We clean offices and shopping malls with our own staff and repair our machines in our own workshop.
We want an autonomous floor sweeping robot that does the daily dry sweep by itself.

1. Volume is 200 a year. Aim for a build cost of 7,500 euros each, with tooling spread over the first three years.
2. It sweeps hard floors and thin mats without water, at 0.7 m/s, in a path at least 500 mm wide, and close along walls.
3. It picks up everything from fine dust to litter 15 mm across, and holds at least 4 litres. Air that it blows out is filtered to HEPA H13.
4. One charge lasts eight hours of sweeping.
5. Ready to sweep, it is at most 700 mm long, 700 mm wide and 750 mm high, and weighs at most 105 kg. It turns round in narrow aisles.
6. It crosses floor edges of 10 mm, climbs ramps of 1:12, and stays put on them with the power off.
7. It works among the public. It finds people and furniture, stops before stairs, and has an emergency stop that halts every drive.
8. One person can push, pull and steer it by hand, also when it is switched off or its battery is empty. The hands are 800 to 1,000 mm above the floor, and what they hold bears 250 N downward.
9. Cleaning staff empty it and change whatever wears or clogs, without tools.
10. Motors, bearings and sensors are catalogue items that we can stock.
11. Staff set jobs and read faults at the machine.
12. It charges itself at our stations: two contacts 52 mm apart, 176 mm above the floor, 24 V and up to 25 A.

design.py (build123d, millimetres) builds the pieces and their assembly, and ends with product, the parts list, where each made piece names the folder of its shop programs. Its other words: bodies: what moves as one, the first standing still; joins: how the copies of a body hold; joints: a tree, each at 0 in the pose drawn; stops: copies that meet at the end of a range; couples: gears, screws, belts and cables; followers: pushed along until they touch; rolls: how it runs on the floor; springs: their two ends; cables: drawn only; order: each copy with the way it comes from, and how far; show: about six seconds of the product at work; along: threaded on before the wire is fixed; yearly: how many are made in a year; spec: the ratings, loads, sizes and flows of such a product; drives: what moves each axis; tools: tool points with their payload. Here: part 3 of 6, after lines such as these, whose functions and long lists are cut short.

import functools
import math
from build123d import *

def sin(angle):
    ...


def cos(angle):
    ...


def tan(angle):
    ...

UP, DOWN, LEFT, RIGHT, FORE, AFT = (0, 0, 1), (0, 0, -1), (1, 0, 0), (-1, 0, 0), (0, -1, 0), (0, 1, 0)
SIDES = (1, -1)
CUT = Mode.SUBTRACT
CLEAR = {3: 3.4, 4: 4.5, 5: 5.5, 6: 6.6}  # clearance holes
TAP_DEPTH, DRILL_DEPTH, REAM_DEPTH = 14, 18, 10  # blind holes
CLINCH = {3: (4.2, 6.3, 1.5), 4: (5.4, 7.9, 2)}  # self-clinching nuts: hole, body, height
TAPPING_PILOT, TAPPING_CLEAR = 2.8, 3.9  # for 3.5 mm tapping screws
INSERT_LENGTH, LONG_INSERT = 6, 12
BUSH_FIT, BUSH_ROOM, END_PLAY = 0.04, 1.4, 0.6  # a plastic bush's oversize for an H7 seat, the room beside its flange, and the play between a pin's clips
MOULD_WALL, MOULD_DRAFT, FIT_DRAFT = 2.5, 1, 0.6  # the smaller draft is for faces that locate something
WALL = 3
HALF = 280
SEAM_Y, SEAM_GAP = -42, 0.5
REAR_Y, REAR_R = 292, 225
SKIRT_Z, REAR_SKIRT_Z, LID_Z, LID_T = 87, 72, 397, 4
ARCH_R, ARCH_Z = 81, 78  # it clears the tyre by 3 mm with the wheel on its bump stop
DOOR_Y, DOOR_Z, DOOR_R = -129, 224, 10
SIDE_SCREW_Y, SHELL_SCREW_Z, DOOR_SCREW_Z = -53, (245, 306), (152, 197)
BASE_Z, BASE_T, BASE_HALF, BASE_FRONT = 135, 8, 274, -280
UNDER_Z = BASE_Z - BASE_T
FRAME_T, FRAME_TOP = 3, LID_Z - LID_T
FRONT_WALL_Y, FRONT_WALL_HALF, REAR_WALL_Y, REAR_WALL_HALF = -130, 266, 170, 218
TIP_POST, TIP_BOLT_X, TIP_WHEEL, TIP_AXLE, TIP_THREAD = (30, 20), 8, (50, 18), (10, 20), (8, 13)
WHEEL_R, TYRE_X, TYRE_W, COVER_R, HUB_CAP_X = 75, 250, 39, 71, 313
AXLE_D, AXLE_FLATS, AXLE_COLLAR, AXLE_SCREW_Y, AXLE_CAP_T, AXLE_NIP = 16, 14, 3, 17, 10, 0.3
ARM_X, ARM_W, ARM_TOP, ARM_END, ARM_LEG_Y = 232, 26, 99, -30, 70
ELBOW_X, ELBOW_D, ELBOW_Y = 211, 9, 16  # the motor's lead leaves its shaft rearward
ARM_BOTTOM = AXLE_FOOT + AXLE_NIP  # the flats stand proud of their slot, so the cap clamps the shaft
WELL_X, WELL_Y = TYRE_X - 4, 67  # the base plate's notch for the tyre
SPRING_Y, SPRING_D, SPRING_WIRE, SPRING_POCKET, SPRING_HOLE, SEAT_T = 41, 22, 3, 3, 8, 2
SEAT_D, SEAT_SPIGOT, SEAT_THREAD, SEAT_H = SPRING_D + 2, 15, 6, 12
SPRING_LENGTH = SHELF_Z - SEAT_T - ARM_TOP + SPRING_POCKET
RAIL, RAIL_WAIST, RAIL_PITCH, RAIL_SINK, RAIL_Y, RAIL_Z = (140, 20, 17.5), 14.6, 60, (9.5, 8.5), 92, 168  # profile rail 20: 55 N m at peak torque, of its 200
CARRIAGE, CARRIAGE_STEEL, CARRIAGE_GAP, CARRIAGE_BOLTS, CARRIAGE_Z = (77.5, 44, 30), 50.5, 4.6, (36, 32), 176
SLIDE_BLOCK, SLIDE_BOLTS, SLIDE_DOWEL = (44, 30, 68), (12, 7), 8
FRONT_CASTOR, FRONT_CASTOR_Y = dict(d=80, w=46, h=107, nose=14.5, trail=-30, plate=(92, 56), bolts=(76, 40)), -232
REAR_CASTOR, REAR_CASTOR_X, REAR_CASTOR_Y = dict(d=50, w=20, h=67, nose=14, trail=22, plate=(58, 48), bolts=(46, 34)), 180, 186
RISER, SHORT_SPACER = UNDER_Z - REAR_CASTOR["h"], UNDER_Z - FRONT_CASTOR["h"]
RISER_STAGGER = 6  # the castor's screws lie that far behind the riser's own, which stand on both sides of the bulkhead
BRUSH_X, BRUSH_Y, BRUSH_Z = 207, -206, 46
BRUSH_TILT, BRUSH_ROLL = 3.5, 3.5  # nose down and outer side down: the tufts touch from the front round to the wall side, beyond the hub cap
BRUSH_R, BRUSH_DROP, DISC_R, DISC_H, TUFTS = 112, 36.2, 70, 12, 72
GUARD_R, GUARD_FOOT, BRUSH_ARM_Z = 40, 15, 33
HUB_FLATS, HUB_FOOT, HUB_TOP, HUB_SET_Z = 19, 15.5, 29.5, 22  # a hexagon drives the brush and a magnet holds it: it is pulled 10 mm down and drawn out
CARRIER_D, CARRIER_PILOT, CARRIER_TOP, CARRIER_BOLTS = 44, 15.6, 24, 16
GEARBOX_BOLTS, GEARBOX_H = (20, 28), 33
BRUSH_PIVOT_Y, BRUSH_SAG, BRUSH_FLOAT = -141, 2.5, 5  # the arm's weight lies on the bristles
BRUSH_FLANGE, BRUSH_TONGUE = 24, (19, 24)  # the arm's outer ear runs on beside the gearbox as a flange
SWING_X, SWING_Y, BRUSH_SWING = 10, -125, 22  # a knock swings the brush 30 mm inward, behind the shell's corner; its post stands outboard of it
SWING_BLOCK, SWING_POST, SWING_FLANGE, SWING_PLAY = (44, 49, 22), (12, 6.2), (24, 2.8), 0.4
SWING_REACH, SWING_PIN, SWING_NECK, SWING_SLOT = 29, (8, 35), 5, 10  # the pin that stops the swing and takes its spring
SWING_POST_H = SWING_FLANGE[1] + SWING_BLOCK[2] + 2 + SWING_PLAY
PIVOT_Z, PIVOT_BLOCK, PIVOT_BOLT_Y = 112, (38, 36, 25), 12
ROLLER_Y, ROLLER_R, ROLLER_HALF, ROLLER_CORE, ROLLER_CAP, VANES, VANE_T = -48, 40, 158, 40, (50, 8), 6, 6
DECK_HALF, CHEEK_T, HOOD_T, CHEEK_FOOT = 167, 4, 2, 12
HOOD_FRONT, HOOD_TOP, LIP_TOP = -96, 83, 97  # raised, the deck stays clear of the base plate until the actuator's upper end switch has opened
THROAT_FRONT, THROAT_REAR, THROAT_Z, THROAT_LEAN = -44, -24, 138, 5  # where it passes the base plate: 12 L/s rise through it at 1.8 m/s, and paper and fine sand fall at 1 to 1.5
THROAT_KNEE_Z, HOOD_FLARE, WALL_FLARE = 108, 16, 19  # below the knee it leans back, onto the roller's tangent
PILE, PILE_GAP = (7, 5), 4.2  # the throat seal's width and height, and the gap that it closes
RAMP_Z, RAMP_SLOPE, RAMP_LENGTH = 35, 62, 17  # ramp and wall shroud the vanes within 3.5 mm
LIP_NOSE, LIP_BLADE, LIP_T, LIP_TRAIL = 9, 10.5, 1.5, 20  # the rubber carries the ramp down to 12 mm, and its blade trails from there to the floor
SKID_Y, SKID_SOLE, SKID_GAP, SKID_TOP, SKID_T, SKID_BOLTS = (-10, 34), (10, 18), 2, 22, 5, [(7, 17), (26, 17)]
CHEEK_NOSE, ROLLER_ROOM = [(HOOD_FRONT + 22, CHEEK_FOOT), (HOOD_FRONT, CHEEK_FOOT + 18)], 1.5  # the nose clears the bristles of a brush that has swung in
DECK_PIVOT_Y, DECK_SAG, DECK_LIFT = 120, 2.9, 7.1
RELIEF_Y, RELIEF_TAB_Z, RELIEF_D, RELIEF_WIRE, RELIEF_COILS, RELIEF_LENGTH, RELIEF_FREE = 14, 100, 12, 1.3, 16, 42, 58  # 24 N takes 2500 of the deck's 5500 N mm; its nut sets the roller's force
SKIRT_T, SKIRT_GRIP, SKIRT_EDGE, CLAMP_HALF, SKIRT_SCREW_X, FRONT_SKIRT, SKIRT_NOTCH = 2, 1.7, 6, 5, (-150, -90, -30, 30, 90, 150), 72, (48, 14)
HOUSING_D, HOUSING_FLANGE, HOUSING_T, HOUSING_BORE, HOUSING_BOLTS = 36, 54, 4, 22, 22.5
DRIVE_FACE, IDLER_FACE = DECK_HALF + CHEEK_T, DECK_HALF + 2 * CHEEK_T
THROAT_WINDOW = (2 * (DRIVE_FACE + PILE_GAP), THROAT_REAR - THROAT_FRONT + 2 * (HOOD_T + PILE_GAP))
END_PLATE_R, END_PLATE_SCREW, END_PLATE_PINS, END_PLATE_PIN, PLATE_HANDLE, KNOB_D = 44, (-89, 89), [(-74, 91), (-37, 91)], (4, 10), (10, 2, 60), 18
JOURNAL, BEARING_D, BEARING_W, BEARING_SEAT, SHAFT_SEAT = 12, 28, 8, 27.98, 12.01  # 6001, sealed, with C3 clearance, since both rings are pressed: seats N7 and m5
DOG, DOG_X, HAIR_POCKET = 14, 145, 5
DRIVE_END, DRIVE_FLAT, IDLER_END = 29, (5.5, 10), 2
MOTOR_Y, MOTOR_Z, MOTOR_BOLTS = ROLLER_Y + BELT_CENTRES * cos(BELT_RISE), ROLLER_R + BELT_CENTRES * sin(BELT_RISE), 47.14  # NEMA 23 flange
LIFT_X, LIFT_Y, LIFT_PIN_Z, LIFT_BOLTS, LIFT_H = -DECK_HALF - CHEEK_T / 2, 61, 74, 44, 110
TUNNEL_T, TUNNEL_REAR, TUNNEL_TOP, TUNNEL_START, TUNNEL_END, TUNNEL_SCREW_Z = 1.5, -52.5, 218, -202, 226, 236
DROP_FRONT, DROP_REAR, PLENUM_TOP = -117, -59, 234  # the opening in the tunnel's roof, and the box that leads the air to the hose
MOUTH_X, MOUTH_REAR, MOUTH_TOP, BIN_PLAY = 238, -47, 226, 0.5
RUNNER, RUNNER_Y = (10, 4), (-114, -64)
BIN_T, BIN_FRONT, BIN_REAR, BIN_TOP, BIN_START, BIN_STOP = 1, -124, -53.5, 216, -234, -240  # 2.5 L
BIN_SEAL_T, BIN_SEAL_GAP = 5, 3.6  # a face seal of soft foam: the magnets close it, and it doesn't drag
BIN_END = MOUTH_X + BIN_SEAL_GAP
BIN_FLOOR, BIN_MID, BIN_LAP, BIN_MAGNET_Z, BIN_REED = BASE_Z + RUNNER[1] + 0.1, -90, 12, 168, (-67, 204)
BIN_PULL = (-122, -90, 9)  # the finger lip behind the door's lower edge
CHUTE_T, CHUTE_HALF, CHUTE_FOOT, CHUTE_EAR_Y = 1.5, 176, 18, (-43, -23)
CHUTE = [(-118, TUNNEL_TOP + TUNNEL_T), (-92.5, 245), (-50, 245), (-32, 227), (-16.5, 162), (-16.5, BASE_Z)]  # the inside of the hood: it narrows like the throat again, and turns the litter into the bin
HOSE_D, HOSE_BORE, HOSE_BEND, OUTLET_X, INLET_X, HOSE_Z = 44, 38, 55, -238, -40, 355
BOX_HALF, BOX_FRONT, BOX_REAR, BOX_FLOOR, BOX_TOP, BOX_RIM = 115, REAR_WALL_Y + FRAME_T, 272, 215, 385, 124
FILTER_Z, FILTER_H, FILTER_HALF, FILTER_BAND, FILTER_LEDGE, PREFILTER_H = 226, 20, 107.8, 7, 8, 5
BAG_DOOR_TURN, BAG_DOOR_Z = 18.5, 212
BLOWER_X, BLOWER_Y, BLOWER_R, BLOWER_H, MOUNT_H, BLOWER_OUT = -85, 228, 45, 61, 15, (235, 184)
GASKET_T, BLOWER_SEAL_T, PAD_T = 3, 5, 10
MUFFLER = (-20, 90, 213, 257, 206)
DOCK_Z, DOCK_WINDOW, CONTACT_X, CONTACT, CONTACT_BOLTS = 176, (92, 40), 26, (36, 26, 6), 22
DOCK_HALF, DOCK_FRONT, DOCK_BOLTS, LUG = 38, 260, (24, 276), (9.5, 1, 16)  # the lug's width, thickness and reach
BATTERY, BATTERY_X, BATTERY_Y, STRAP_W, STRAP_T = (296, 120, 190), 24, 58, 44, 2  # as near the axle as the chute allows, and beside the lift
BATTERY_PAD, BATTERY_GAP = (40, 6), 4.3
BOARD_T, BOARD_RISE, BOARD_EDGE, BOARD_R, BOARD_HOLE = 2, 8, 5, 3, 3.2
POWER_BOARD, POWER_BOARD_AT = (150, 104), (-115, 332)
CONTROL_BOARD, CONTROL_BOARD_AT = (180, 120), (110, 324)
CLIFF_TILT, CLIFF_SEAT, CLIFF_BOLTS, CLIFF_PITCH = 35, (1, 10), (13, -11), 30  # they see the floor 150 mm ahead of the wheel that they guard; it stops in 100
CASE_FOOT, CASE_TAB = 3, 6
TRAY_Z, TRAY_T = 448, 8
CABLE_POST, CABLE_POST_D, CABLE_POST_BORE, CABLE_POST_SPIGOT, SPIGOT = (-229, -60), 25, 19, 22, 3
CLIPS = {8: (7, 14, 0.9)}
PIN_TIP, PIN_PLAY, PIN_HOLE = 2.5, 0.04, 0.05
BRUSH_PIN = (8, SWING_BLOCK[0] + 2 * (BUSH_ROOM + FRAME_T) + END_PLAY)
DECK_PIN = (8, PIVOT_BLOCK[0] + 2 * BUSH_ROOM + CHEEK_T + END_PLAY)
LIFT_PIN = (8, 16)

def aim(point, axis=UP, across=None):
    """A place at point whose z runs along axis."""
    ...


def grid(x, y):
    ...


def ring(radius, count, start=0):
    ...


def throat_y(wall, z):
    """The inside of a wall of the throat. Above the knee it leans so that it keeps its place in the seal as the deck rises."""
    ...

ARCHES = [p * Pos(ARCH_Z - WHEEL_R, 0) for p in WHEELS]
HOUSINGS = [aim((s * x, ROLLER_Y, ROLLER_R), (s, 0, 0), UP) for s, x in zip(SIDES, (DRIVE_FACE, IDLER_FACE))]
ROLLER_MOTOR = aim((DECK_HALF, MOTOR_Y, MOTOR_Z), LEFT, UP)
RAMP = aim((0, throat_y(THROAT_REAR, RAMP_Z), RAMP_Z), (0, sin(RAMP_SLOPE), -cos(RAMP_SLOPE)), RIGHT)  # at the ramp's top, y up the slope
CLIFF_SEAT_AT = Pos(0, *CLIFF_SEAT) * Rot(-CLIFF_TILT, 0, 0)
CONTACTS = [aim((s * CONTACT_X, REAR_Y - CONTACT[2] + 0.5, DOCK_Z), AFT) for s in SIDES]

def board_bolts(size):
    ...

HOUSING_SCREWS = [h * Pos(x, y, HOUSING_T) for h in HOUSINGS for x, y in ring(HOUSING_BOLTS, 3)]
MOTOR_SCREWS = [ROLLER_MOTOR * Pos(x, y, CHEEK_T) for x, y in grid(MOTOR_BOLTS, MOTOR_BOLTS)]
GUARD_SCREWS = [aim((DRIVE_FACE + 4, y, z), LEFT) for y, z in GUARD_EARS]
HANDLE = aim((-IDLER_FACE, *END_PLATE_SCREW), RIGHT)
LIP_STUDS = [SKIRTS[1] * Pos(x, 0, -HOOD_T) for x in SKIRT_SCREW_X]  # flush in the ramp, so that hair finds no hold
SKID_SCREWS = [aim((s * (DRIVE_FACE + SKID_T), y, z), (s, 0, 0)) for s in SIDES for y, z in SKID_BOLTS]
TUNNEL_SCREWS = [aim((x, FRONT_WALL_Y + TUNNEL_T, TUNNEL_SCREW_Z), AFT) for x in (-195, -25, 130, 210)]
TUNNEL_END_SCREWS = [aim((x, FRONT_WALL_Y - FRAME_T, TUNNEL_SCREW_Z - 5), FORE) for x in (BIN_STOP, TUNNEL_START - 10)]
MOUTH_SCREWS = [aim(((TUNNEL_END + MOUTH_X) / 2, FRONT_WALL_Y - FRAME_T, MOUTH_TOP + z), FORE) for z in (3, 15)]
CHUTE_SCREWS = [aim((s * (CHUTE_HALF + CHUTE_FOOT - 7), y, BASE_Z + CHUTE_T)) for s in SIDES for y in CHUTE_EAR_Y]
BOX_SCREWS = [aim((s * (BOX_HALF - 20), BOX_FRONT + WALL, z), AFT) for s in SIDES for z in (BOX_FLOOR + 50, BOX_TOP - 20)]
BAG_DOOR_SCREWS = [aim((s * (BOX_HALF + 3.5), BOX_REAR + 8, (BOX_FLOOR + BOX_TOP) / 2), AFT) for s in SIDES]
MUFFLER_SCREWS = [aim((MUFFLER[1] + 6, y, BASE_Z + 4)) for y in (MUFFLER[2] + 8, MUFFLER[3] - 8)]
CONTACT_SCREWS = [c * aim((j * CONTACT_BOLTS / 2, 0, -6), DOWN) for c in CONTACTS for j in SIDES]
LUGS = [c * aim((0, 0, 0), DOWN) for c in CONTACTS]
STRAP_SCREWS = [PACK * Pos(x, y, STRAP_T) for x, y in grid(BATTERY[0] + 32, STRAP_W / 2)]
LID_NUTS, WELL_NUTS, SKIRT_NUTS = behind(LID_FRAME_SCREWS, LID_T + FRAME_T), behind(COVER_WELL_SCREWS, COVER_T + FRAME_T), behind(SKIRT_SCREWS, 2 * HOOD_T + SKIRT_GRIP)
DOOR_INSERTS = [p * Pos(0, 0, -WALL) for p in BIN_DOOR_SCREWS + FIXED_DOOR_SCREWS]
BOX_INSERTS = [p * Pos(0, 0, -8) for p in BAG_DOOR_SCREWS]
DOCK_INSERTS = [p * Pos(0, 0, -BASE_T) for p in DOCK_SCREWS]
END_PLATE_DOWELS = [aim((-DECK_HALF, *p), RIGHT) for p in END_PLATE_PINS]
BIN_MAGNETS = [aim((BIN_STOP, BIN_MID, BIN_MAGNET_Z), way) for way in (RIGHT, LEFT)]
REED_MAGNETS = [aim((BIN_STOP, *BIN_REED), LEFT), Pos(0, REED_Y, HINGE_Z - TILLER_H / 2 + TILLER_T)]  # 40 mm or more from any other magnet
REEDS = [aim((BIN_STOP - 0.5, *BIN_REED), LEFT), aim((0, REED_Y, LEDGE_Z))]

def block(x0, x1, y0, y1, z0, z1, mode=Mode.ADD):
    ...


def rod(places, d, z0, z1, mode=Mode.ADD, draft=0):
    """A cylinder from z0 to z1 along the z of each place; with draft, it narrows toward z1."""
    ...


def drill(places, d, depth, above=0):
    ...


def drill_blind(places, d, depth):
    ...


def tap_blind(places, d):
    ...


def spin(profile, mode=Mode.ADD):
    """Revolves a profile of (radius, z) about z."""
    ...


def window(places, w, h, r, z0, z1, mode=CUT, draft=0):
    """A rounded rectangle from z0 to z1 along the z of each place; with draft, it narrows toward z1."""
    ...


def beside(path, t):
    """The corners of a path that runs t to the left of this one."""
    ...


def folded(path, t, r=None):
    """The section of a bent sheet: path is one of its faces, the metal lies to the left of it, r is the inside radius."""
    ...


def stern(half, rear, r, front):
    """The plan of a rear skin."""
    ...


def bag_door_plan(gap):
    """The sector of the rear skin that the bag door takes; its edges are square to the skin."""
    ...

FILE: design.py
def make_cable_post():
    with BuildPart() as piece:
        length = TRAY_Z - TRAY_T - LID_Z
        rod([(0, 0, 0)], CABLE_POST_SPIGOT, -SPIGOT, length + SPIGOT)
        chamfer(piece.edges().filter_by(GeomType.CIRCLE), 0.4)
        rod([(0, 0, 0)], CABLE_POST_D, 0, length)
        Hole(CABLE_POST_BORE / 2)
    return piece.part


def make_castor_riser():
    with BuildPart() as riser:
        window([(0, -RISER_STAGGER / 2, 0)], RISER, RISER, 0, 0, RISER, Mode.ADD)
        tap_blind([aim((x, y - ahead, z), way) for ahead, z, way in ((RISER_STAGGER, RISER, UP), (0, 0, DOWN)) for x, y in grid(*REAR_CASTOR["bolts"])], 6)
    return riser.part


def make_battery_strap():
    with BuildPart() as strap:
        x, top = BATTERY[0] / 2 + 0.5, BASE_Z + BATTERY[2] + BATTERY_GAP
        section = folded([(-x - 23, BASE_Z), (-x, BASE_Z), (-x, top), (x, top), (x, BASE_Z), (x + 23, BASE_Z)], STRAP_T)
        with BuildSketch(Plane.XZ.offset(-BATTERY_Y)):
            add(Pos(BATTERY_X, 0) * section)
        extrude(amount=STRAP_W / 2, both=True)
        drill(STRAP_SCREWS, CLEAR[6], STRAP_T)
    return strap.part


def make_battery_pad():
    with BuildPart() as pad:
        side, t = BATTERY_PAD
        window([(0, 0, 0)], side, side, 1, 0, t, Mode.ADD)
    return pad.part


# ---------------------------------------------------------------- wheel arms, pivots and brush drives

def wheel_arm_outline():
    """In the side view: x is the robot's y, y its z. The rail lies on the back of its leg."""
    with BuildSketch() as outline:
        top = RAIL_Z + RAIL[0] / 2 + 2
        Polygon((ARM_END, ARM_BOTTOM), (RAIL_Y, ARM_BOTTOM), (RAIL_Y, top), (ARM_LEG_Y, top), (ARM_LEG_Y, ARM_TOP), (ARM_END, ARM_TOP), align=None)
        fillet(outline.vertices().sort_by_distance((ARM_LEG_Y, ARM_TOP, 0))[1:], 2)
        fillet(outline.vertices().sort_by_distance((ARM_LEG_Y, ARM_TOP, 0))[0], 14)
        with Locations((0, WHEEL_R - 5)):
            RectangleRounded(AXLE_D + 0.1, AXLE_FLATS + 10, 4.2, mode=CUT)  # takes the hub motor's flatted shaft
    return outline.sketch


def make_wheel_arm():
    with BuildPart() as arm:
        extrude(Plane.YZ * wheel_arm_outline(), ARM_W / 2, both=True)
        drill([aim((0, RAIL_Y, RAIL_Z + k * RAIL_PITCH), AFT) for k in (-1, 0, 1)], 5, RAIL_Y - ARM_LEG_Y + 2)
        drill([(0, j * AXLE_SCREW_Y, ARM_TOP) for j in SIDES], 6, ARM_TOP)
        drill([(0, SPRING_Y, ARM_TOP)], SPRING_HOLE, ARM_TOP)
        drill([(0, SPRING_Y, ARM_TOP)], SPRING_D + 1, SPRING_POCKET)
    return arm.part


def make_axle_cap():
    with BuildPart() as cap:
        window([(0, 0, 0)], ARM_W, 2 * AXLE_SCREW_Y + 18, 4, -AXLE_CAP_T, 0, Mode.ADD)
        drill([(0, j * AXLE_SCREW_Y, 0) for j in SIDES], CLEAR[6], AXLE_CAP_T)
    return cap.part


def make_slide_block():
    """Stands on the base plate and holds the carriage. Two dowels set the wheel's toe."""
    with BuildPart() as piece:
        (w, length, h), (x, y) = SLIDE_BLOCK, SLIDE_BOLTS
        block(-w / 2, w / 2, -length / 2, length / 2, 0, h)
        drill([aim((across, length / 2, CARRIAGE_Z - BASE_Z + up), AFT) for up, across in grid(*CARRIAGE_BOLTS)], CLEAR[5], length)
        tap_blind([aim((j * x, -j * y, 0), DOWN) for j in SIDES], 6)
        drill_blind([aim((j * x, j * y, 0), DOWN) for j in SIDES], SLIDE_DOWEL + PIN_HOLE, REAM_DEPTH)
    return piece.part


def make_spring():
    return ring_part(SPRING_D, SPRING_D - 2 * SPRING_WIRE, 0, SPRING_LENGTH)


def make_spring_seat():
    """It is also the nut that clamps the droop bolt to the upright."""
    with BuildPart() as seat:
        bore, spigot = SEAT_THREAD / 2, SEAT_SPIGOT / 2
        spin([(bore, 0), (bore, -SEAT_H), (spigot - 1, -SEAT_H), (spigot, 1 - SEAT_H), (spigot, -SEAT_T), (SEAT_D / 2, -SEAT_T), (SEAT_D / 2, 0)])
    return seat.part


def pivot_pin(d, grip):
    """A ground pin with a groove for a clip at each end."""
    groove, _, t = CLIPS[d]
    with BuildPart() as pin:
        end = grip / 2 + t + PIN_TIP
        rod([(0, 0, 0)], d - PIN_PLAY, -end, end)
        chamfer(pin.edges().filter_by(GeomType.CIRCLE), 0.5)
        for j in SIDES:
            spin([(groove / 2, j * (grip / 2 + 0.05)), (d, j * (grip / 2 + 0.05)), (d, j * (grip / 2 + t + 0.15)), (groove / 2, j * (grip / 2 + t + 0.15))], CUT)
    return pin.part


def make_brush_pin():
    return pivot_pin(*BRUSH_PIN)


def make_deck_pin():
    return pivot_pin(*DECK_PIN)


def make_lift_pin():
    return pivot_pin(*LIFT_PIN)


def make_pivot_block():
    with BuildPart() as piece:
        w, length, h = PIVOT_BLOCK
        block(-w / 2, w / 2, -length / 2, length / 2, UNDER_Z - PIVOT_Z - h, UNDER_Z - PIVOT_Z)
        rod([aim((0, 0, 0), LEFT)], 10, -w, w, CUT)
        rod([(0, j * PIVOT_BOLT_Y, 0) for j in SIDES], CLEAR[5], -h, h, CUT)
    return piece.part


def make_swing_block():
    """About the brush arm's pin. Turned over, it serves the other side."""
    with BuildPart() as piece:
        (w, length, h), y = SWING_BLOCK, SWING_Y - BRUSH_PIVOT_Y
        rear = y + SWING_FLANGE[0] / 2
        block(-w / 2, w / 2, rear - length, rear, -h / 2, h / 2)
        rod([aim((0, 0, 0), LEFT)], 10, -w, w, CUT)
        rod([(SWING_X, y, 0)], SWING_POST[0] + 2, -h, h, CUT)
        rod([(SWING_X, y - SWING_REACH, 0)], SWING_PIN[0], -h, h, CUT)
    return piece.part


def make_swing_post():
    """Its screw clamps its flange to the base plate."""
    with BuildPart() as piece:
        r, bore, (d, t) = (SWING_POST[0] - PIN_PLAY) / 2, SWING_POST[1] / 2, SWING_FLANGE
        spin([(bore, 0), (d / 2, 0), (d / 2, t), (r, t), (r, SWING_POST_H - 0.4), (r - 0.4, SWING_POST_H), (bore, SWING_POST_H)])
    return piece.part


def make_left_brush_arm():
    """Its ears are upright, and its floor falls outward. Each ear has a heel and a toe that meet the base plate at the two ends of the float."""
    def seen(y, z, lifted=0):
        y, z = y - BRUSH_PIVOT_Y, z - PIVOT_Z
        y, z = BRUSH_PIVOT_Y - BRUSH_Y + y * cos(lifted) - z * sin(lifted), PIVOT_Z - BRUSH_Z + y * sin(lifted) + z * cos(lifted)
        return y * cos(BRUSH_TILT) + z * sin(BRUSH_TILT), z * cos(BRUSH_TILT) - y * sin(BRUSH_TILT)

    with BuildPart() as arm:
        outer, floor = SWING_BLOCK[0] / 2 + BUSH_ROOM + FRAME_T, Rot(0, BRUSH_ROLL, 0) * Pos(0, 0, BRUSH_ARM_Z)
        heel, toe = seen(BRUSH_PIVOT_Y + 16, UNDER_Z, -BRUSH_SAG), seen(BRUSH_PIVOT_Y - 34, UNDER_Z, BRUSH_FLOAT)
        with BuildSketch(Plane.XZ):
            add(folded([(-outer, 90), *[(x, BRUSH_ARM_Z / cos(BRUSH_ROLL) - x * tan(BRUSH_ROLL)) for x in (-outer, outer)], (outer, 90)], FRAME_T))
        extrude(amount=100, both=True)
        with BuildSketch(Plane.YZ):
            (inner, nose), rear, flange = BRUSH_TONGUE, toe[0] + 24, BRUSH_ARM_Z + BRUSH_FLANGE
            Polygon((-nose, 0), (rear, 0), (rear, BRUSH_ARM_Z + 9), (heel[0], flange), heel, seen(BRUSH_PIVOT_Y, UNDER_Z - 3), toe, (toe[0], flange + 6), (-nose, flange - 6), align=None)
        extrude(amount=outer, both=True, mode=Mode.INTERSECT)
        window([floor * Pos(-inner - 20, toe[0] - 50)], 40, 100, 0, -5, 60)  # the motor lies over the inner edge
        rod([aim((0, *seen(BRUSH_PIVOT_Y, PIVOT_Z)), LEFT)], BRUSH_PIN[0] + PIN_HOLE, -30, 30, CUT)
        rod([floor * Pos(x, y) for x, y in grid(*GEARBOX_BOLTS)], CLEAR[4], 0, FRAME_T, CUT)
        rod([floor], 14, 0, FRAME_T, CUT)
    return arm.part


def make_right_brush_arm():
    with BuildPart() as arm:
        add(mirror(make_left_brush_arm(), Plane.YZ, mode=Mode.PRIVATE))
    return arm.part


def make_cliff_holder():
    with BuildPart() as holder:
        half, (y, z) = CLIFF_PITCH / 2 + 4, CLIFF_SEAT
        window([(0, -3.25, 0)], 2 * half, 22.5, 3, 0, CASE_FOOT, Mode.ADD)
        with BuildSketch(Plane.YZ):
            Polygon((y - 7, 0), (y + 6, 0), (y + 6, z - 6 * tan(CLIFF_TILT)), (y - 7, z + 7 * tan(CLIFF_TILT)), align=None)
        extrude(amount=half, both=True)
        drill([(s * CLIFF_BOLTS[0], CLIFF_BOLTS[1], CASE_FOOT) for s in SIDES], CLEAR[3], CASE_FOOT)
        drill([CLIFF_SEAT_AT * Pos(s * CLIFF_PITCH / 2, 0) for s in SIDES], 1.8, 7.5)
    return holder.part


def make_brush_hub():
    with BuildPart() as hub:
        hexagon(HUB_FLATS, HUB_FOOT, HUB_TOP)
        r = HUB_FLATS / 2 - 0.5
        spin([(r, HUB_FOOT), (r + 3, HUB_FOOT), (r + 3, HUB_FOOT + 3)], CUT)  # leads the carrier on
        rod([(0, 0, 0)], 8, HUB_FOOT, HUB_TOP, CUT)
        drill([aim((0, HUB_FLATS / 2, HUB_SET_Z), AFT)], 4, HUB_FLATS / 2)
    return hub.part


def make_brush_carrier():
    """It is screwed to each new brush on the bench."""
    with BuildPart() as carrier:
        pilot, rim = CARRIER_PILOT / 2, CARRIER_D / 2
        spin([(0, DISC_H - 4), (pilot - 0.5, DISC_H - 4), (pilot, DISC_H - 3.5), (pilot, DISC_H), (rim, DISC_H), (rim, CARRIER_TOP), (0, CARRIER_TOP)])
        hexagon(HUB_FLATS + 0.4, HUB_FOOT, CARRIER_TOP, CUT)
        rod([(0, 0, 0)], HUB_FLATS + 5, CARRIER_TOP, CARRIER_TOP - 2.5, CUT, 45)
        drill([(0, 0, HUB_FOOT)], 12.2, 3)
        rod([(x, y, 0) for x, y in ring(CARRIER_BOLTS, 3, -90)], TAPPING_PILOT, DISC_H, CARRIER_TOP, CUT)
    return carrier.part


# ---------------------------------------------------------------- roller deck

def make_deck_hood():
    """It has no steel below the roller's top, so the roller can roll out forward."""
    with BuildPart() as hood:
        with BuildSketch(Plane.YZ):
            add(folded([(HOOD_FRONT, LIP_TOP), (HOOD_FRONT, HOOD_TOP), *[(throat_y(THROAT_FRONT, z), z) for z in (HOOD_TOP, THROAT_KNEE_Z, THROAT_Z)]], HOOD_T))
        extrude(amount=DECK_HALF, both=True)
        drill(SKIRT_NUTS, CLINCH[3][0], HOOD_T)
    return hood.part


def make_deck_wall():
    with BuildPart() as wall:
        foot = (RAMP * Pos(0, -RAMP_LENGTH)).position
        with BuildSketch(Plane.YZ):
            add(folded([*[(throat_y(THROAT_REAR, z), z) for z in (THROAT_Z, THROAT_KNEE_Z, RAMP_Z)], (foot.Y, foot.Z)], HOOD_T))
        extrude(amount=DECK_HALF, both=True)
        rod(LIP_STUDS, 3, 0, HOOD_T, CUT)
    return wall.part


def make_relief_tab():
    with BuildPart() as tab:
        block(-14, 14, throat_y(THROAT_REAR, RELIEF_TAB_Z) + HOOD_T / cos(WALL_FLARE), RELIEF_Y + 12, RELIEF_TAB_Z, RELIEF_TAB_Z + CHEEK_T)
        fillet(tab.edges().filter_by(Axis.Z).group_by(Axis.Y)[-1], 6)
        rod([(0, RELIEF_Y, RELIEF_TAB_Z)], 8.5, 0, CHEEK_T, CUT)
    return tab.part


def make_relief_spring():
    return ring_part(RELIEF_D, RELIEF_D - 2 * RELIEF_WIRE, 0, RELIEF_LENGTH)


def cheek(s, underside):
    """A side of the deck: over the hood, up beside the throat, and a tail to the pivot."""
    with BuildSketch(Plane.YZ.offset(s * DECK_HALF)) as outline:
        front, rear = [[(throat_y(wall, z) + j * HOOD_T, z) for z in (THROAT_KNEE_Z, THROAT_Z)] for wall, j in ((THROAT_FRONT, -1), (THROAT_REAR, 1))]
        gusset = THROAT_KNEE_Z - LIP_TOP
        throat = [(front[0][0], LIP_TOP), *front, *rear[::-1], (rear[0][0] + gusset, LIP_TOP)]
        eye = [(DECK_PIVOT_Y + y, PIVOT_Z + z) for y, z in ((-35, LIP_TOP - PIVOT_Z), (-11, 11), (11, 11), (11, -11))]
        Polygon(*[(HOOD_FRONT, LIP_TOP), *throat, *eye, *underside][::-1], align=None)
        fillet(outline.vertices().filter_by(lambda v: v.Y < THROAT_Z - 1), 3)
        with Locations((DECK_PIVOT_Y, PIVOT_Z)):
            Circle((DECK_PIN[0] + 0.3) / 2, mode=CUT)
    extrude(outline.sketch, CHEEK_T, dir=(s, 0, 0))
    drill(SKID_SCREWS, 3, SKID_T + CHEEK_T)

def make_drive_cheek():
    with BuildPart() as side:
        rear, foot = MOTOR_Y + 34, MOTOR_Z - 33
        cheek(1, [(rear, foot + 44), (rear, foot), (SKID_Y[1] + 10, foot), (SKID_Y[1], CHEEK_FOOT), *CHEEK_NOSE])
        drill(HOUSINGS[:1], HOUSING_D + 0.4, CHEEK_T)
        drill(HOUSING_SCREWS[:3] + GUARD_SCREWS, 4, 4 + CHEEK_T)
        window([ROLLER_MOTOR * Rot(0, 0, 90)], 41.5, 38.5, 19.25, 0, CHEEK_T)
        window([p * Rot(0, 0, 90) for p in MOTOR_SCREWS], CLEAR[4] + 3, CLEAR[4], CLEAR[4] / 2, -CHEEK_T, 0)  # slots tension the belt
    return side.part


def make_idler_cheek():
    """Open to the front round the roller. Its tail lies on the lift pin, so the deck can float upward."""
    with BuildPart() as side:
        tail, (front, rear), top = LIFT_PIN_Z + (LIFT_PIN[0] - PIN_PLAY) / 2, SKID_Y, 2 * ROLLER_R + ROLLER_ROOM
        cheek(-1, [(LIFT_Y + 24, tail), (rear, tail), (rear, CHEEK_FOOT), (front, CHEEK_FOOT), (front, ROLLER_R), (ROLLER_Y + 3, ROLLER_R), (ROLLER_Y + 3, top), (HOOD_FRONT, top)])
        drill(HOUSINGS[1:], 2 * (ROLLER_R + ROLLER_ROOM) + 0.5, 2 * CHEEK_T)
        drill([HANDLE], 5, 2 * CHEEK_T)
        rod(END_PLATE_DOWELS, END_PLATE_PIN[0], 0, CHEEK_T, CUT)
    return side.part


def make_end_plate():
    """Carries the idler bearing, and comes off its two dowels by one thumb screw, which stays in its handle."""
    with BuildPart() as plate:
        rear, top = END_PLATE_PINS[1][0] + 7, LIP_TOP
        with BuildSketch(Plane.YZ.offset(-DRIVE_FACE)) as outline:
            with Locations((ROLLER_Y, ROLLER_R)):
                Circle(END_PLATE_R)
            with Locations((ROLLER_Y, CHEEK_FOOT)):
                Rectangle(top, top, align=Align.MIN, mode=Mode.INTERSECT)
            Polygon(*CHEEK_NOSE[::-1], (rear, CHEEK_FOOT), (rear, top), (HOOD_FRONT, top), align=None)
            fillet(outline.vertices().filter_by(lambda v: abs(v.Y - ROLLER_R) > 1), 3)
        extrude(amount=-CHEEK_T)
        drill(HOUSINGS[1:], HOUSING_D + 0.4, CHEEK_T)
        drill(HOUSING_SCREWS[3:], 4, 4 + CHEEK_T)
        drill([HANDLE], CLEAR[5], CHEEK_T)
        rod(END_PLATE_DOWELS, END_PLATE_PIN[0] + 0.1, CHEEK_T, 2 * CHEEK_T, CUT)
    return plate.part


def make_plate_handle():
    """It brings the thumb screw out to the gap ahead of the tyre, where a hand reaches it under the side door."""
    d, wall, length = PLATE_HANDLE
    return ring_part(d, d - 2 * wall, 0, length)


def make_deck_skid():
    """In the side view. Its ramps lift the deck over a 10 mm edge, either way."""
    with BuildPart() as skid:
        with BuildSketch() as outline:
            front, rear = SKID_Y
            Polygon((front, CHEEK_FOOT), *[(y, SKID_GAP) for y in SKID_SOLE], (rear, CHEEK_FOOT), (rear, SKID_TOP), (front + 13, SKID_TOP), align=None)
            fillet(outline.vertices().group_by(Axis.Y)[0], 10)
            fillet(outline.vertices().filter_by(lambda v: v.Y > CHEEK_FOOT - 1), 1)
            with Locations(*SKID_BOLTS):
                Circle(CLEAR[3] / 2, mode=CUT)
        extrude(amount=SKID_T)
    return skid.part


def skirt_strip(reach, t):
    with BuildPart() as strip:
        block(-DECK_HALF, DECK_HALF, -reach, CLAMP_HALF, 0, t)
        drill([(x, 0, t) for x in SKIRT_SCREW_X], CLEAR[3], t)
    return strip.part


def make_front_skirt():
    """Its lower corners are cut away for the bristles of a brush that has swung in."""
    with BuildPart() as skirt:
        add(skirt_strip(FRONT_SKIRT, SKIRT_T))
        w, h = SKIRT_NOTCH
        window([(s * DECK_HALF, -FRONT_SKIRT, 0) for s in SIDES], 2 * w, 2 * h, h - 2, 0, SKIRT_T)
    return skirt.part


def lip_section():
    step, nose = -SKIRT_EDGE - 0.2, Vector(-SKIRT_EDGE - LIP_NOSE, -HOOD_T)
    way = Vector(-1, 0).rotate(Axis.Z, RAMP_SLOPE - 90 - LIP_TRAIL)
    tip, back = nose + way * LIP_BLADE, way.rotate(Axis.Z, -90) * LIP_T
    return [(SKIRT_EDGE, SKIRT_T), (step, SKIRT_T), nose + back, tip + back, tip, nose, (step, -HOOD_T), (step, 0), (SKIRT_EDGE, 0)]


def make_rear_skirt():
    """An extruded lip, flush with the ramp. Its blade trails, so the floor's drag and any edge fold it up and back."""
    with BuildPart() as lip:
        with BuildSketch(Plane.YZ):
            Polygon(*lip_section(), align=None)
        extrude(amount=DECK_HALF, both=True)
        drill([(x, 0, SKIRT_T) for x in SKIRT_SCREW_X], CLEAR[3], SKIRT_T)
    return lip.part


def make_skirt_clamp():
    return skirt_strip(CLAMP_HALF, HOOD_T)


def bearing_housing(bearings):
    """Seat N7 for 6001 bearings, 12 x 28 x 8."""
    with BuildPart() as housing:
        depth, bore, seat, r, rim = -BEARING_W * bearings, HOUSING_BORE / 2, BEARING_SEAT / 2, HOUSING_D / 2, HOUSING_FLANGE / 2
        spin([(bore, 0), (seat, 0), (seat, depth + 0.4), (seat + 0.4, depth), (r - 0.5, depth), (r, depth + 0.5), (r, 0), (rim, 0), (rim, HOUSING_T), (bore, HOUSING_T)])
        drill([(x, y, HOUSING_T) for x, y in ring(HOUSING_BOLTS, 3)], CLEAR[4], HOUSING_T)
    return housing.part


def make_drive_housing():
    return bearing_housing(2)


def make_idler_housing():
    return bearing_housing(1)


def roller_shaft(face, bearings, end):
    """A hexagon dog for the roller, and a journal m5 for its bearings."""
    with BuildPart() as shaft:
        with BuildSketch(Plane.XY.offset(DOG_X - face)):
            RegularPolygon(DOG / 2, 6, major_radius=False)
        shoulder, r = -BEARING_W * bearings, SHAFT_SEAT / 2
        extrude(amount=face - DOG_X + shoulder)
        spin([(0, shoulder), (r, shoulder), (r, end - 0.5), (r - 0.5, end), (0, end)])
        if bearings > 1:
            block(DRIVE_FLAT[0], r, -r, r, end - DRIVE_FLAT[1], end, CUT)  # flat for the pulley's set screw
    return shaft.part


def make_drive_shaft():
    return roller_shaft(DRIVE_FACE, 2, DRIVE_END)


def make_idler_shaft():
    return roller_shaft(IDLER_FACE, 1, IDLER_END)


def make_belt_guard():
    with BuildPart() as guard:
        depth = 32.5
        for grow, reach, mode in ((2, depth, Mode.ADD), (0, depth - 2, CUT)):
            with BuildSketch(Plane.YZ.offset(DRIVE_FACE)):
                with Locations((ROLLER_Y, ROLLER_R)):
                    Circle(28.5 + grow)
                with Locations((MOTOR_Y, MOTOR_Z)):
                    Circle(18 + grow)
                make_hull()
            extrude(amount=reach, mode=mode)
            if grow:
                rod(GUARD_SCREWS, 18, -4, 0)
        drill(GUARD_SCREWS, CLEAR[4], 4)
        drill(GUARD_SCREWS, 9, 0, depth)
        rod(MOTOR_SCREWS, 13, 0, 3, CUT)
    return guard.part


# ---------------------------------------------------------------- bin and suction

def make_bin_tunnel():
    with BuildPart() as tunnel:
        with BuildSketch(Plane.YZ.offset(TUNNEL_START)):
            add(folded([(FRONT_WALL_Y, TUNNEL_SCREW_Z + 9), (FRONT_WALL_Y, TUNNEL_TOP), (TUNNEL_REAR, TUNNEL_TOP), (TUNNEL_REAR, BASE_Z)], TUNNEL_T))
        extrude(amount=TUNNEL_END - TUNNEL_START)
        window([(0, (DROP_FRONT + DROP_REAR) / 2, TUNNEL_TOP)], 2 * CHUTE_HALF - 4, DROP_REAR - DROP_FRONT, 4, 0, TUNNEL_T)
        drill(TUNNEL_SCREWS, CLEAR[3], TUNNEL_T)
    return tunnel.part


def make_tunnel_end():
    """It stays inboard of the tyre, but for the door's two bosses and the box under the hose."""
    with BuildPart() as end:
        top, front, rear, spigot = TUNNEL_TOP + 3, BIN_FRONT - BIN_PLAY, BIN_REAR + BIN_PLAY, [(OUTLET_X, BIN_MID, PLENUM_TOP)]
        block(-WELL_X, TUNNEL_START, FRONT_WALL_Y, TUNNEL_REAR + 2.5, BASE_Z, top)
        block(OUTLET_X - HOSE_D / 2, TUNNEL_START, BIN_MID - HOSE_D / 2, BIN_MID + HOSE_D / 2, TUNNEL_TOP, PLENUM_TOP)
        rod(spigot, HOSE_BORE, 0, 32)
        for p in TUNNEL_END_SCREWS:
            block(p.position.X - 4.5, p.position.X + 4.5, FRONT_WALL_Y, FRONT_WALL_Y + 14, top, p.position.Z + 4.5)
        for z in DOOR_SCREW_Z:
            block(WALL - HALF, BIN_STOP - 1, SIDE_SCREW_Y - 6, SIDE_SCREW_Y + 6, z - 6, z + 6)
        with BuildSketch(Plane.XY.offset(BASE_Z + RUNNER[1])):  # its front wall leads the bin in
            Polygon((BIN_STOP, front), (BIN_STOP + 15, front), (TUNNEL_START, FRONT_WALL_Y + 1.5), (TUNNEL_START, rear), (BIN_STOP, rear), align=None)
        extrude(amount=TUNNEL_TOP - BASE_Z - RUNNER[1], mode=CUT)
        for x, z in ((BIN_STOP, TUNNEL_TOP), (OUTLET_X - HOSE_BORE / 2, top)):
            block(x, TUNNEL_START - 3, BIN_MID - HOSE_BORE / 2, BIN_MID + HOSE_BORE / 2, z, PLENUM_TOP - 3, CUT)
        drill(spigot, HOSE_BORE - 5, 3, 32)
        drill(TUNNEL_END_SCREWS, TAPPING_PILOT, 15)
        drill(DOOR_INSERTS[2:], 4, INSERT_LENGTH + 2)
        rod(BIN_MAGNETS[:1], 12.2, 0, 3, CUT)
        drill(REEDS[:1], 8.1, 10, 1)
    return end.part


def make_tunnel_mouth():
    """The frame that the bin's seal closes on."""
    with BuildPart() as mouth:
        block(TUNNEL_END, MOUTH_X, FRONT_WALL_Y, MOUTH_REAR, BASE_Z, MOUTH_TOP)
        block(TUNNEL_END, MOUTH_X, FRONT_WALL_Y, FRONT_WALL_Y + 14, MOUTH_TOP, MOUTH_SCREWS[1].position.Z + 4.5)
        block(TUNNEL_END, MOUTH_X, BIN_FRONT - BIN_PLAY, BIN_REAR + BIN_PLAY, BASE_Z + RUNNER[1], BIN_TOP + BIN_PLAY, CUT)
        drill(MOUTH_SCREWS, TAPPING_PILOT, 15)
    return mouth.part


def make_bin_runner():
    with BuildPart() as runner:
        block(TUNNEL_START, TUNNEL_END, -RUNNER[0] / 2, RUNNER[0] / 2, 0, RUNNER[1])
    return runner.part


def make_bin_trough():
    with BuildPart() as trough:
        with BuildSketch(Plane.YZ.offset(BIN_START)):
            add(folded([(BIN_FRONT, BIN_TOP), (BIN_FRONT, BIN_FLOOR), (BIN_REAR, BIN_FLOOR), (BIN_REAR, BIN_TOP)], BIN_T, 2))
        extrude(amount=BIN_END - BIN_START)
    return trough.part


def bin_section(x0, x1, inset, mode=Mode.ADD, draft=0):
    window([aim((x0, (BIN_FRONT + BIN_REAR) / 2, (BIN_FLOOR + BIN_TOP) / 2), LEFT)], BIN_REAR - BIN_FRONT - 2 * inset, BIN_TOP - BIN_FLOOR - 2 * inset, max(3 - inset, 1), 0, x1 - x0, mode, draft)


def make_bin_end():
    with BuildPart() as end:
        bin_section(BIN_START, BIN_STOP, 0, draft=20)  # the nose that leads it in
        bin_section(BIN_START, BIN_START + BIN_LAP, BIN_T + 0.1)
        bin_section(BIN_START, BIN_START + BIN_LAP, BIN_T + 2.5, CUT)
        rod(BIN_MAGNETS[1:] + REED_MAGNETS[:1], 12.2, 0, 3, CUT)
    return end.part


def bin_flange(t):
    """The outline of the bin's flange and seal, which passes the door's opening with a millimetre to spare."""
    with BuildSketch(Plane.YZ.offset(BIN_END)) as outline:
        front, rear, foot, top = DOOR_Y + SEAM_GAP, MOUTH_REAR - 1, BASE_Z + SEAM_GAP, DOOR_Z - SEAM_GAP
        Polygon((front, foot), (rear, foot), (rear, top), (front, top), align=None)
        for corner, r in (((front, top), DOOR_R), ((rear, foot), 6)):
            fillet(outline.vertices().sort_by_distance((*corner, 0))[0], r)
    extrude(outline.sketch, abs(t), dir=(t, 0, 0))


def make_bin_front():
    """A collar in the trough, the seal's flange, a neck past the tyre, and a plate for the door that ends in a finger lip."""
    with BuildPart() as front:
        face, neck, (y0, y1, lip) = HALF - WALL, -WELL_Y, BIN_PULL
        block(face - 2.5, face, BIN_FRONT, SIDE_SCREW_Y + 6, BIN_FLOOR, BIN_TOP)
        drill(ARCHES[:1], 2 * ARCH_R, 0, TYRE_W)
        block(face - 2.5, face, y0, y1, SKIRT_Z + lip / 2, BIN_FLOOR)
        rod([aim((face - lip / 2 - 0.1, y0, SKIRT_Z + lip / 2), AFT)], lip, 0, y1 - y0)
        block(BIN_END, face, BIN_FRONT, neck, BIN_FLOOR, BIN_TOP)
        block(BIN_END, face, BIN_FRONT + 2.5, neck - 2.5, BIN_FLOOR + 2.5, BIN_TOP - 2.5, CUT)
        bin_flange(WALL)
        bin_section(BIN_END - BIN_LAP, BIN_END, BIN_T + 0.1)
        bin_section(BIN_END - BIN_LAP, BIN_END, BIN_T + 2.5, CUT)
        rod(DOOR_INSERTS[:2], 8, 0, -INSERT_LENGTH - 4)
        drill(DOOR_INSERTS[:2], 4, INSERT_LENGTH + 2)
    return front.part


def make_bin_seal():
    with BuildPart() as seal:
        bin_flange(-BIN_SEAL_T)
        bin_section(BIN_END - BIN_SEAL_T, BIN_END, 0, CUT)
    return seal.part


def make_chute():
    with BuildPart() as chute:
        with BuildSketch(Plane.YZ):
            add(folded(CHUTE, CHUTE_T))
        extrude(amount=CHUTE_HALF, both=True)
    return chute.part


def make_left_chute_side():
    with BuildPart() as side:
        with BuildSketch(Plane.XZ):
            add(folded([(CHUTE_HALF, CHUTE[1][1] + 5), (CHUTE_HALF, BASE_Z), (CHUTE_HALF + CHUTE_FOOT, BASE_Z)], CHUTE_T))
        extrude(amount=-FRONT_WALL_Y, both=True)
        with BuildSketch(Plane.YZ):
            (front, roof), wall = CHUTE[0], TUNNEL_REAR + TUNNEL_T
            Polygon(*beside(CHUTE, CHUTE_T)[:0:-1], (front - CHUTE_T / sin(45), roof), (wall, roof), (wall, BASE_Z), align=None)
        extrude(amount=HALF, mode=Mode.INTERSECT)
        drill(CHUTE_SCREWS[:2], CLEAR[4], CHUTE_T)
    return side.part


def make_right_chute_side():
    with BuildPart() as side:
        add(mirror(make_left_chute_side(), Plane.YZ, mode=Mode.PRIVATE))
    return side.part


def make_throat_seal():
    """Soft pile on the edge of the base plate's window. It wipes the throat all round, and at work the throat's lip lies level with it, so grit runs back in."""
    with BuildPart() as seal:
        (w, length), (width, pile) = THROAT_WINDOW, PILE
        window([(0, 0, 0)], w, length, 2, -width, 0, Mode.ADD)
        window([(0, 0, 0)], w - 2 * pile, length - 2 * pile, 0, -width, 0)
    return seal.part


def box_body(inset):
    """The bag box as a solid: the step in its sides carries the filter, over a shallow plenum."""
    with BuildPart() as body:
        for y in (BOX_FRONT + inset, BOX_REAR):
            grow = (y - BOX_FRONT) * tan(FIT_DRAFT) - inset
            half = [(x + grow, z + j * grow) for x, z, j in ((BOX_HALF - FILTER_LEDGE, BOX_FLOOR, -1), (BOX_HALF - FILTER_LEDGE, FILTER_Z - WALL, -1), (BOX_HALF, FILTER_Z - WALL, -1), (BOX_HALF, BOX_TOP, 1))]
            with BuildSketch(Plane.XZ.offset(-y)):
                Polygon(*half, *[(-x, z) for x, z in half[::-1]], align=None)
        loft(ruled=True)
    return body.part


def make_bag_box():
    with BuildPart() as box:
        add(box_body(0))
        window([aim((0, BOX_REAR, (BOX_FLOOR + BOX_TOP) / 2), AFT)], 2 * BOX_RIM, BOX_TOP - BOX_FLOOR + 8, 4, -WALL, 0, Mode.ADD)
        rod(BOX_INSERTS, 10, 0, -INSERT_LENGTH - 4, draft=MOULD_DRAFT)
        add(box_body(WALL), mode=CUT)
        window([aim((0, BOX_FRONT + WALL, FILTER_Z - 1), AFT)], 2 * (BOX_HALF - FILTER_LEDGE - 1), 2, 0, 0, FILTER_LEDGE, Mode.ADD, FIT_DRAFT)
        inlet = [aim((INLET_X, BOX_FRONT, HOSE_Z), FORE)]
        for reach in (32, -14):
            rod(inlet, HOSE_BORE, 0, reach, draft=FIT_DRAFT)
        rod(inlet, HOSE_BORE - 4.5, -14, 32, CUT, FIT_DRAFT)
        drill([(BLOWER_X, BLOWER_Y, FILTER_Z - 4)], 36, 20)
        drill(BOX_SCREWS, CLEAR[3], WALL)
        drill(BOX_INSERTS, 5, INSERT_LENGTH + 2)
    return box.part


def make_bag_door():
    with BuildPart() as door:
        foot, depth = BAG_DOOR_Z + SEAM_GAP, REAR_Y - BOX_REAR - 2
        for inset, mode in ((0, Mode.ADD), (WALL, CUT)):
            extrude(Pos(0, 0, foot) * stern(HALF - inset, REAR_Y - inset, REAR_R - inset, 0), LID_Z - foot, dir=UP, mode=mode)
        with BuildPart():  # ribs that press the gasket and back the bag
            window([aim((0, REAR_Y, z), FORE) for z in (BOX_FLOOR + 1, FILTER_Z + FILTER_H - 5, HOSE_Z - 35, BOX_TOP)], 2 * BOX_HALF, 2.2, 0, 0, depth, Mode.ADD, FIT_DRAFT)
            window([aim((s * BOX_HALF, REAR_Y, (BOX_FLOOR + 1 + BOX_TOP) / 2), FORE) for s in SIDES], 2.2, BOX_TOP - BOX_FLOOR + 1.2, 0, 0, depth, Mode.ADD, FIT_DRAFT)
            rod(BOX_INSERTS, 12.6, REAR_Y - BOX_REAR, 2, draft=FIT_DRAFT)
            rod(BOX_INSERTS, 7.5, 2, 0)  # these seat on the inserts, and so set the gasket's squeeze
            extrude(stern(HALF - 1, REAR_Y - 1, REAR_R - 1, 0), LID_Z, dir=UP, mode=Mode.INTERSECT)
        extrude(bag_door_plan(SEAM_GAP), LID_Z, dir=UP, mode=Mode.INTERSECT)
        drill(BAG_DOOR_SCREWS, CLEAR[4], 8)
        rod(BAG_DOOR_SCREWS, 9, 10, 0, CUT, MOULD_DRAFT)  # takes the thumb screw's neck; its head stands clear of the skin
    return door.part


def make_door_gasket():
    with BuildPart() as gasket:
        y = (BOX_REAR + 2 - GASKET_T, BOX_REAR + 2)
        block(-BOX_RIM + 1, BOX_RIM - 1, *y, BAG_DOOR_Z + 1, BOX_TOP + 3)
        for z in ((BOX_FLOOR + 4, FILTER_Z + 4), (FILTER_Z + FILTER_H + PREFILTER_H, BOX_TOP - 4)):  # its cross bar pushes both filters home
            block(4 - BOX_HALF, BOX_HALF - 4, *y, *z, CUT)
        window([p * Pos(s * 4, 0) for p, s in zip(BAG_DOOR_SCREWS, SIDES)], 16, 8, 4, 0, -10)
    return gasket.part


def make_prefilter():
    with BuildPart() as mat:
        block(WALL - 1.5 - BOX_HALF, BOX_HALF - WALL + 1.5, BOX_FRONT + WALL, BOX_REAR, FILTER_Z + FILTER_H, FILTER_Z + FILTER_H + PREFILTER_H)
    return mat.part


def make_blower_seal():
    with BuildPart() as seal:
        rod([(0, 0, 0)], 54, 0, BLOWER_SEAL_T)
        Hole(18)
    return seal.part


def make_muffler():
    with BuildPart() as muffler:
        x0, x1, y0, y1, top = MUFFLER
        foot, height = [((x0 + x1) / 2, (y0 + y1) / 2, BASE_Z)], top - BASE_Z
        window(foot, x1 - x0, y1 - y0, 4, 0, height, Mode.ADD, MOULD_DRAFT)
        window([(x1, (y0 + y1) / 2, BASE_Z)], 24, y1 - y0 - 2, 4, 0, 4, Mode.ADD, MOULD_DRAFT)
        window(foot, x1 - x0 - 2 * MOULD_WALL, y1 - y0 - 2 * MOULD_WALL, 2, 0, height - MOULD_WALL, CUT, MOULD_DRAFT)
        window([(x0 + 40, (y0 + y1) / 2, top - 1)], 2.2, y1 - y0 - 3.5, 0, 0, -36, Mode.ADD, FIT_DRAFT)  # baffle
        drill([aim((x0, *BLOWER_OUT), RIGHT)], 32.6, 5)
        drill(MUFFLER_SCREWS, CLEAR[4], 4)
    return muffler.part


def make_exhaust_pad():
    with BuildPart() as mat:
        x0, x1, y0, y1, _ = MUFFLER
        window([((x0 + x1) / 2, (y0 + y1) / 2, BASE_Z)], x1 - x0 - 2 * MOULD_WALL, y1 - y0 - 2 * MOULD_WALL, 2, 0, PAD_T, Mode.ADD)
    return mat.part


def make_dock_block():
    """A solid buttress takes the docking push down to the base plate."""
    with BuildPart() as piece:
        face, top, back = [aim((0, REAR_Y, DOCK_Z), AFT)], DOCK_Z + DOCK_WINDOW[1] / 2, REAR_Y - CONTACT[2] - 5.5
        with BuildSketch(Plane.YZ):
            Polygon((DOCK_FRONT, BASE_Z), (REAR_Y - 7, BASE_Z), (REAR_Y - 7, top), (back - 4, top), (DOCK_FRONT, BASE_Z + 20), align=None)
        extrude(amount=DOCK_HALF, both=True)
        for s in SIDES:
            block(s * 9, s * DOCK_HALF, DOCK_FRONT, back, DOCK_Z - 6, top, CUT)  # room for the screws
        window(face, *DOCK_WINDOW, 4.5, back - REAR_Y, -1, Mode.ADD)
        window(CONTACTS, CONTACT[0] + 0.4, CONTACT[1] + 0.4, 3.2, 0, 5)
        drill(CONTACT_SCREWS, CLEAR[4], 6)
        window([p * Pos(0, 12) for p in LUGS], LUG[0] + 1.5, LUG[0] + 25.5, LUG[0] / 2, 0, 7)  # each lug lies on the copper, and its lead leaves upward
        drill(face, 10.2, REAR_Y - DOCK_FRONT)
        drill(DOCK_INSERTS, 7, LONG_INSERT + 2)
    return piece.part


def make_dock_contact():
    with BuildPart() as contact:
        window([(0, 0, 0)], *CONTACT[:2], 3, 0, CONTACT[2], Mode.ADD)
        drill([(k * CONTACT_BOLTS / 2, 0, CONTACT[2]) for k in (-1, 0, 1)], 4, CONTACT[2])
    return contact.part


def board(size):
    with BuildPart() as laminate:
        window([(0, 0, 0)], *size, BOARD_R, 0, BOARD_T, Mode.ADD)
        drill([(x, y, BOARD_T) for x, y in board_bolts(size)], BOARD_HOLE, BOARD_T)
    return laminate.part


def make_power_board():
    return board(POWER_BOARD)


def make_control_board():
    return board(CONTROL_BOARD)


# ---------------------------------------------------------------- bought units

def ring_part(outer, bore, z0, z1):
    with BuildPart() as piece:
        rod([(0, 0, 0)], outer, z0, z1)
        rod([(0, 0, 0)], bore, z0, z1, CUT)
    return piece.part


def hexagon(flats, z0, z1, mode=Mode.ADD, turn=0):
    with BuildSketch(Plane.XY.offset(z0)) as outline:
        RegularPolygon(flats / 2, 6, major_radius=False, rotation=turn)
    extrude(outline.sketch, z1 - z0, dir=UP, mode=mode)


def nut(thread, flats, z0, z1):
    with BuildPart() as piece:
        hexagon(flats, z0, z1)
        rod([(0, 0, 0)], thread, z0, z1, CUT)
    return piece.part


def make_hub_stator():
    """The fixed shaft with the wound core and the brake on it."""
    with BuildPart() as stator:
        end = ARM_X - ARM_W / 2 - TYRE_X
        spin([(0, end - AXLE_COLLAR), (AXLE_D / 2 - 0.5, end - AXLE_COLLAR), (AXLE_D / 2, end - AXLE_COLLAR + 0.5), (AXLE_D / 2, end + ARM_W), (10, end + ARM_W), (10, 16), (36, 16), (36, 8), (53, 8), (53, 31), (36, 31), (36, 22), (34, 22), (34, 32), (8.5, 32), (8.5, 50), (0, 50)])
        for s in SIDES:
            block(s * AXLE_FLATS / 2, s * AXLE_D, -AXLE_D, AXLE_D, end - 0.1, end + ARM_W, CUT)  # the flats' two shoulders locate it in the arm
        with Locations((0, 0, ELBOW_X - TYRE_X)):
            Sphere(ELBOW_D / 2)
        rod([(0, 0, ELBOW_X - TYRE_X)], ELBOW_D - 1, 0, ARM_X - ELBOW_X - ARM_W / 2)
        rod([aim((0, 0, ELBOW_X - TYRE_X), AFT)], ELBOW_D - 1, 0, ELBOW_Y)
    return stator.part


def make_hub_rotor():
    with BuildPart() as rotor:
        top = HUB_CAP_X - TYRE_X - 5
        spin([(10.05, 1), (62, 1), (62, TYRE_W), (28, TYRE_W), (28, TYRE_W + 4), (27.2, TYRE_W + 4), (27.2, TYRE_W + 8), (28, TYRE_W + 8), (28, top - 1), (27, top), (0, top),
              (0, 51), (8.55, 51), (8.55, 33), (53.6, 33), (53.6, 6), (21, 6), (21, 13), (10.05, 13)])
    return rotor.part


def make_tyre():
    with BuildPart() as tyre:
        rod([(0, 0, 0)], 2 * WHEEL_R, 0, TYRE_W)
        fillet(tyre.edges().filter_by(GeomType.CIRCLE), WHEEL_R - COVER_R)
        rod([(0, 0, 0)], 124, 0, TYRE_W, CUT)
    return tyre.part


def rail_bar(length, play, mode):
    """The section of a size 20 profile rail, grown by the play."""
    w, waist, h = RAIL[1] / 2 + play, RAIL_WAIST / 2 + play, RAIL[2]
    half = [(w, -play), (w, 0.45 * h), (waist, 0.58 * h), (waist, 0.68 * h), (w, 0.8 * h), (w, 0.95 * h + play), (w - 0.05 * h, h + play)]
    with BuildSketch(Plane.YZ) as section:
        Polygon(*half, *[(-y, z) for y, z in half[::-1]], align=None)
    extrude(section.sketch, length / 2, both=True, mode=mode)


def make_wheel_rail():
    with BuildPart() as rail:
        rail_bar(RAIL[0], 0, Mode.ADD)
        with Locations(*[(k * RAIL_PITCH, 0, RAIL[2]) for k in (-1, 0, 1)]):
            CounterBoreHole(3, RAIL_SINK[0] / 2, RAIL_SINK[1])
    return rail.part


def make_wheel_carriage():
    with BuildPart() as carriage:
        length, w, h = CARRIAGE
        window([(0, 0, 0)], CARRIAGE_STEEL, w, 0, CARRIAGE_GAP, h, Mode.ADD)
        window([(0, 0, 0)], length, w - 1.5, 0, CARRIAGE_GAP, h - 1.3, Mode.ADD)  # end caps and seals
        rail_bar(length, 0.15, CUT)
        drill([(x, y, h) for x, y in grid(*CARRIAGE_BOLTS)], 5, 6)
    return carriage.part


def make_tip_wheel():
    with BuildPart() as wheel:
        (d, w), (bore, length) = TIP_WHEEL, TIP_AXLE
        rod([(0, 0, length / 2)], d, -w / 2, w / 2)
        fillet(wheel.edges().filter_by(GeomType.CIRCLE), 2.5)
        rod([(0, 0, 0)], 2 * bore, 0.1, length - 0.1)
        rod([(0, 0, 0)], bore + 0.1, 0, length, CUT)
    return wheel.part


def make_tip_axle():
    """ISO 7379."""
    with BuildPart() as screw:
        d, length = TIP_AXLE
        rod([(0, 0, 0)], TIP_THREAD[0], -TIP_THREAD[1], 0)
        rod([(0, 0, 0)], d, 0, length)
        rod([(0, 0, 0)], 16, length, length + 7)
        hexagon(5, length + 2.8, length + 7, CUT)
    return screw.part


def castor_plate(size):
    with BuildPart() as plate:
        window([(0, 0, 0)], *size["plate"], 5, -2.5, 0, Mode.ADD)
        rod([(0, 0, 0)], 36, -2.5, -8)  # the swivel's ball race
        drill([(x, y, 0) for x, y in grid(*size["bolts"])], CLEAR[6], 2.5)
    return plate.part


def castor_fork(size):
    with BuildPart() as fork:
        axle, half = (size["trail"], size["d"] / 2 - size["h"]), size["w"] / 2 + 1
        with BuildSketch(Plane.YZ):
            with Locations(axle):
                Circle(size["nose"])
            with Locations((size["trail"] / 5, -10)):
                Rectangle(44, 4)
            make_hull()
        extrude(amount=half + 2.5, both=True)
        block(-half, half, -80, 80, -11, -size["h"], CUT)
        pin = [aim((0, *axle), LEFT)]
        rod(pin, 8, -half - 1, half + 1)
        rod(pin, 11, half + 2.5, half + 6)
        rod(pin, 11, -half - 2.5, -half - 6)
    return fork.part


def castor_wheel(size, twin):
    with BuildPart() as wheel:
        axle, half = [aim((0, size["trail"], size["d"] / 2 - size["h"]), LEFT)], size["w"] / 2
        for z0, z1 in ((-half, -2.5), (2.5, half)) if twin else ((-half, half),):
            rod(axle, size["d"], z0, z1)
        fillet(wheel.edges().filter_by(GeomType.CIRCLE), 2.5)
        rod(axle, 22, -half - 0.8, half + 0.8)
        rod(axle, 8.1, -half - 1, half + 1, CUT)
    return wheel.part


def make_front_castor_plate():
    return castor_plate(FRONT_CASTOR)


def make_front_castor_fork():
    return castor_fork(FRONT_CASTOR)

def make_front_castor_wheel():
    return castor_wheel(FRONT_CASTOR, True)


def make_rear_castor_plate():
    return castor_plate(REAR_CASTOR)


def make_rear_castor_fork():
    return castor_fork(REAR_CASTOR)


def make_rear_castor_wheel():
    return castor_wheel(REAR_CASTOR, False)


def make_brush_motor():
    with BuildPart() as motor:
        window([(-11, 0, 0)], 58, 40, 3, 0, GEARBOX_H, Mode.ADD)
        rod([aim((0, 0, GEARBOX_H / 2), RIGHT)], 31.5, 40, 92)
        rod([aim((0, 0, GEARBOX_H / 2), RIGHT)], 12, 92, 94.5)
        rod([(0, 0, 0)], 13, -1, 0)
        rod([(0, 0, 0)], 8.1, -1, GEARBOX_H - 3, CUT)
        rod([(x, y, 0) for x, y in grid(*GEARBOX_BOLTS)], 4, 0, 8, CUT)
    return motor.part


def make_brush_motor_shaft():
    with BuildPart() as shaft:
        rod([(0, 0, 0)], 8, HUB_FOOT + 0.5, BRUSH_ARM_Z + GEARBOX_H - 0.2)
        block(-4, 4, 3.5, 5, HUB_FOOT, HUB_TOP, CUT)
    return shaft.part


def make_swing_pin():
    """About its neck."""
    with BuildPart() as pin:
        d, length = SWING_PIN
        rod([(0, 0, 0)], d, 3 - length, 3)
        chamfer(pin.edges().filter_by(GeomType.CIRCLE), 0.5)
        spin([(SWING_NECK / 2, -1), (d, -1), (d, 1), (SWING_NECK / 2, 1)], CUT)
    return pin.part
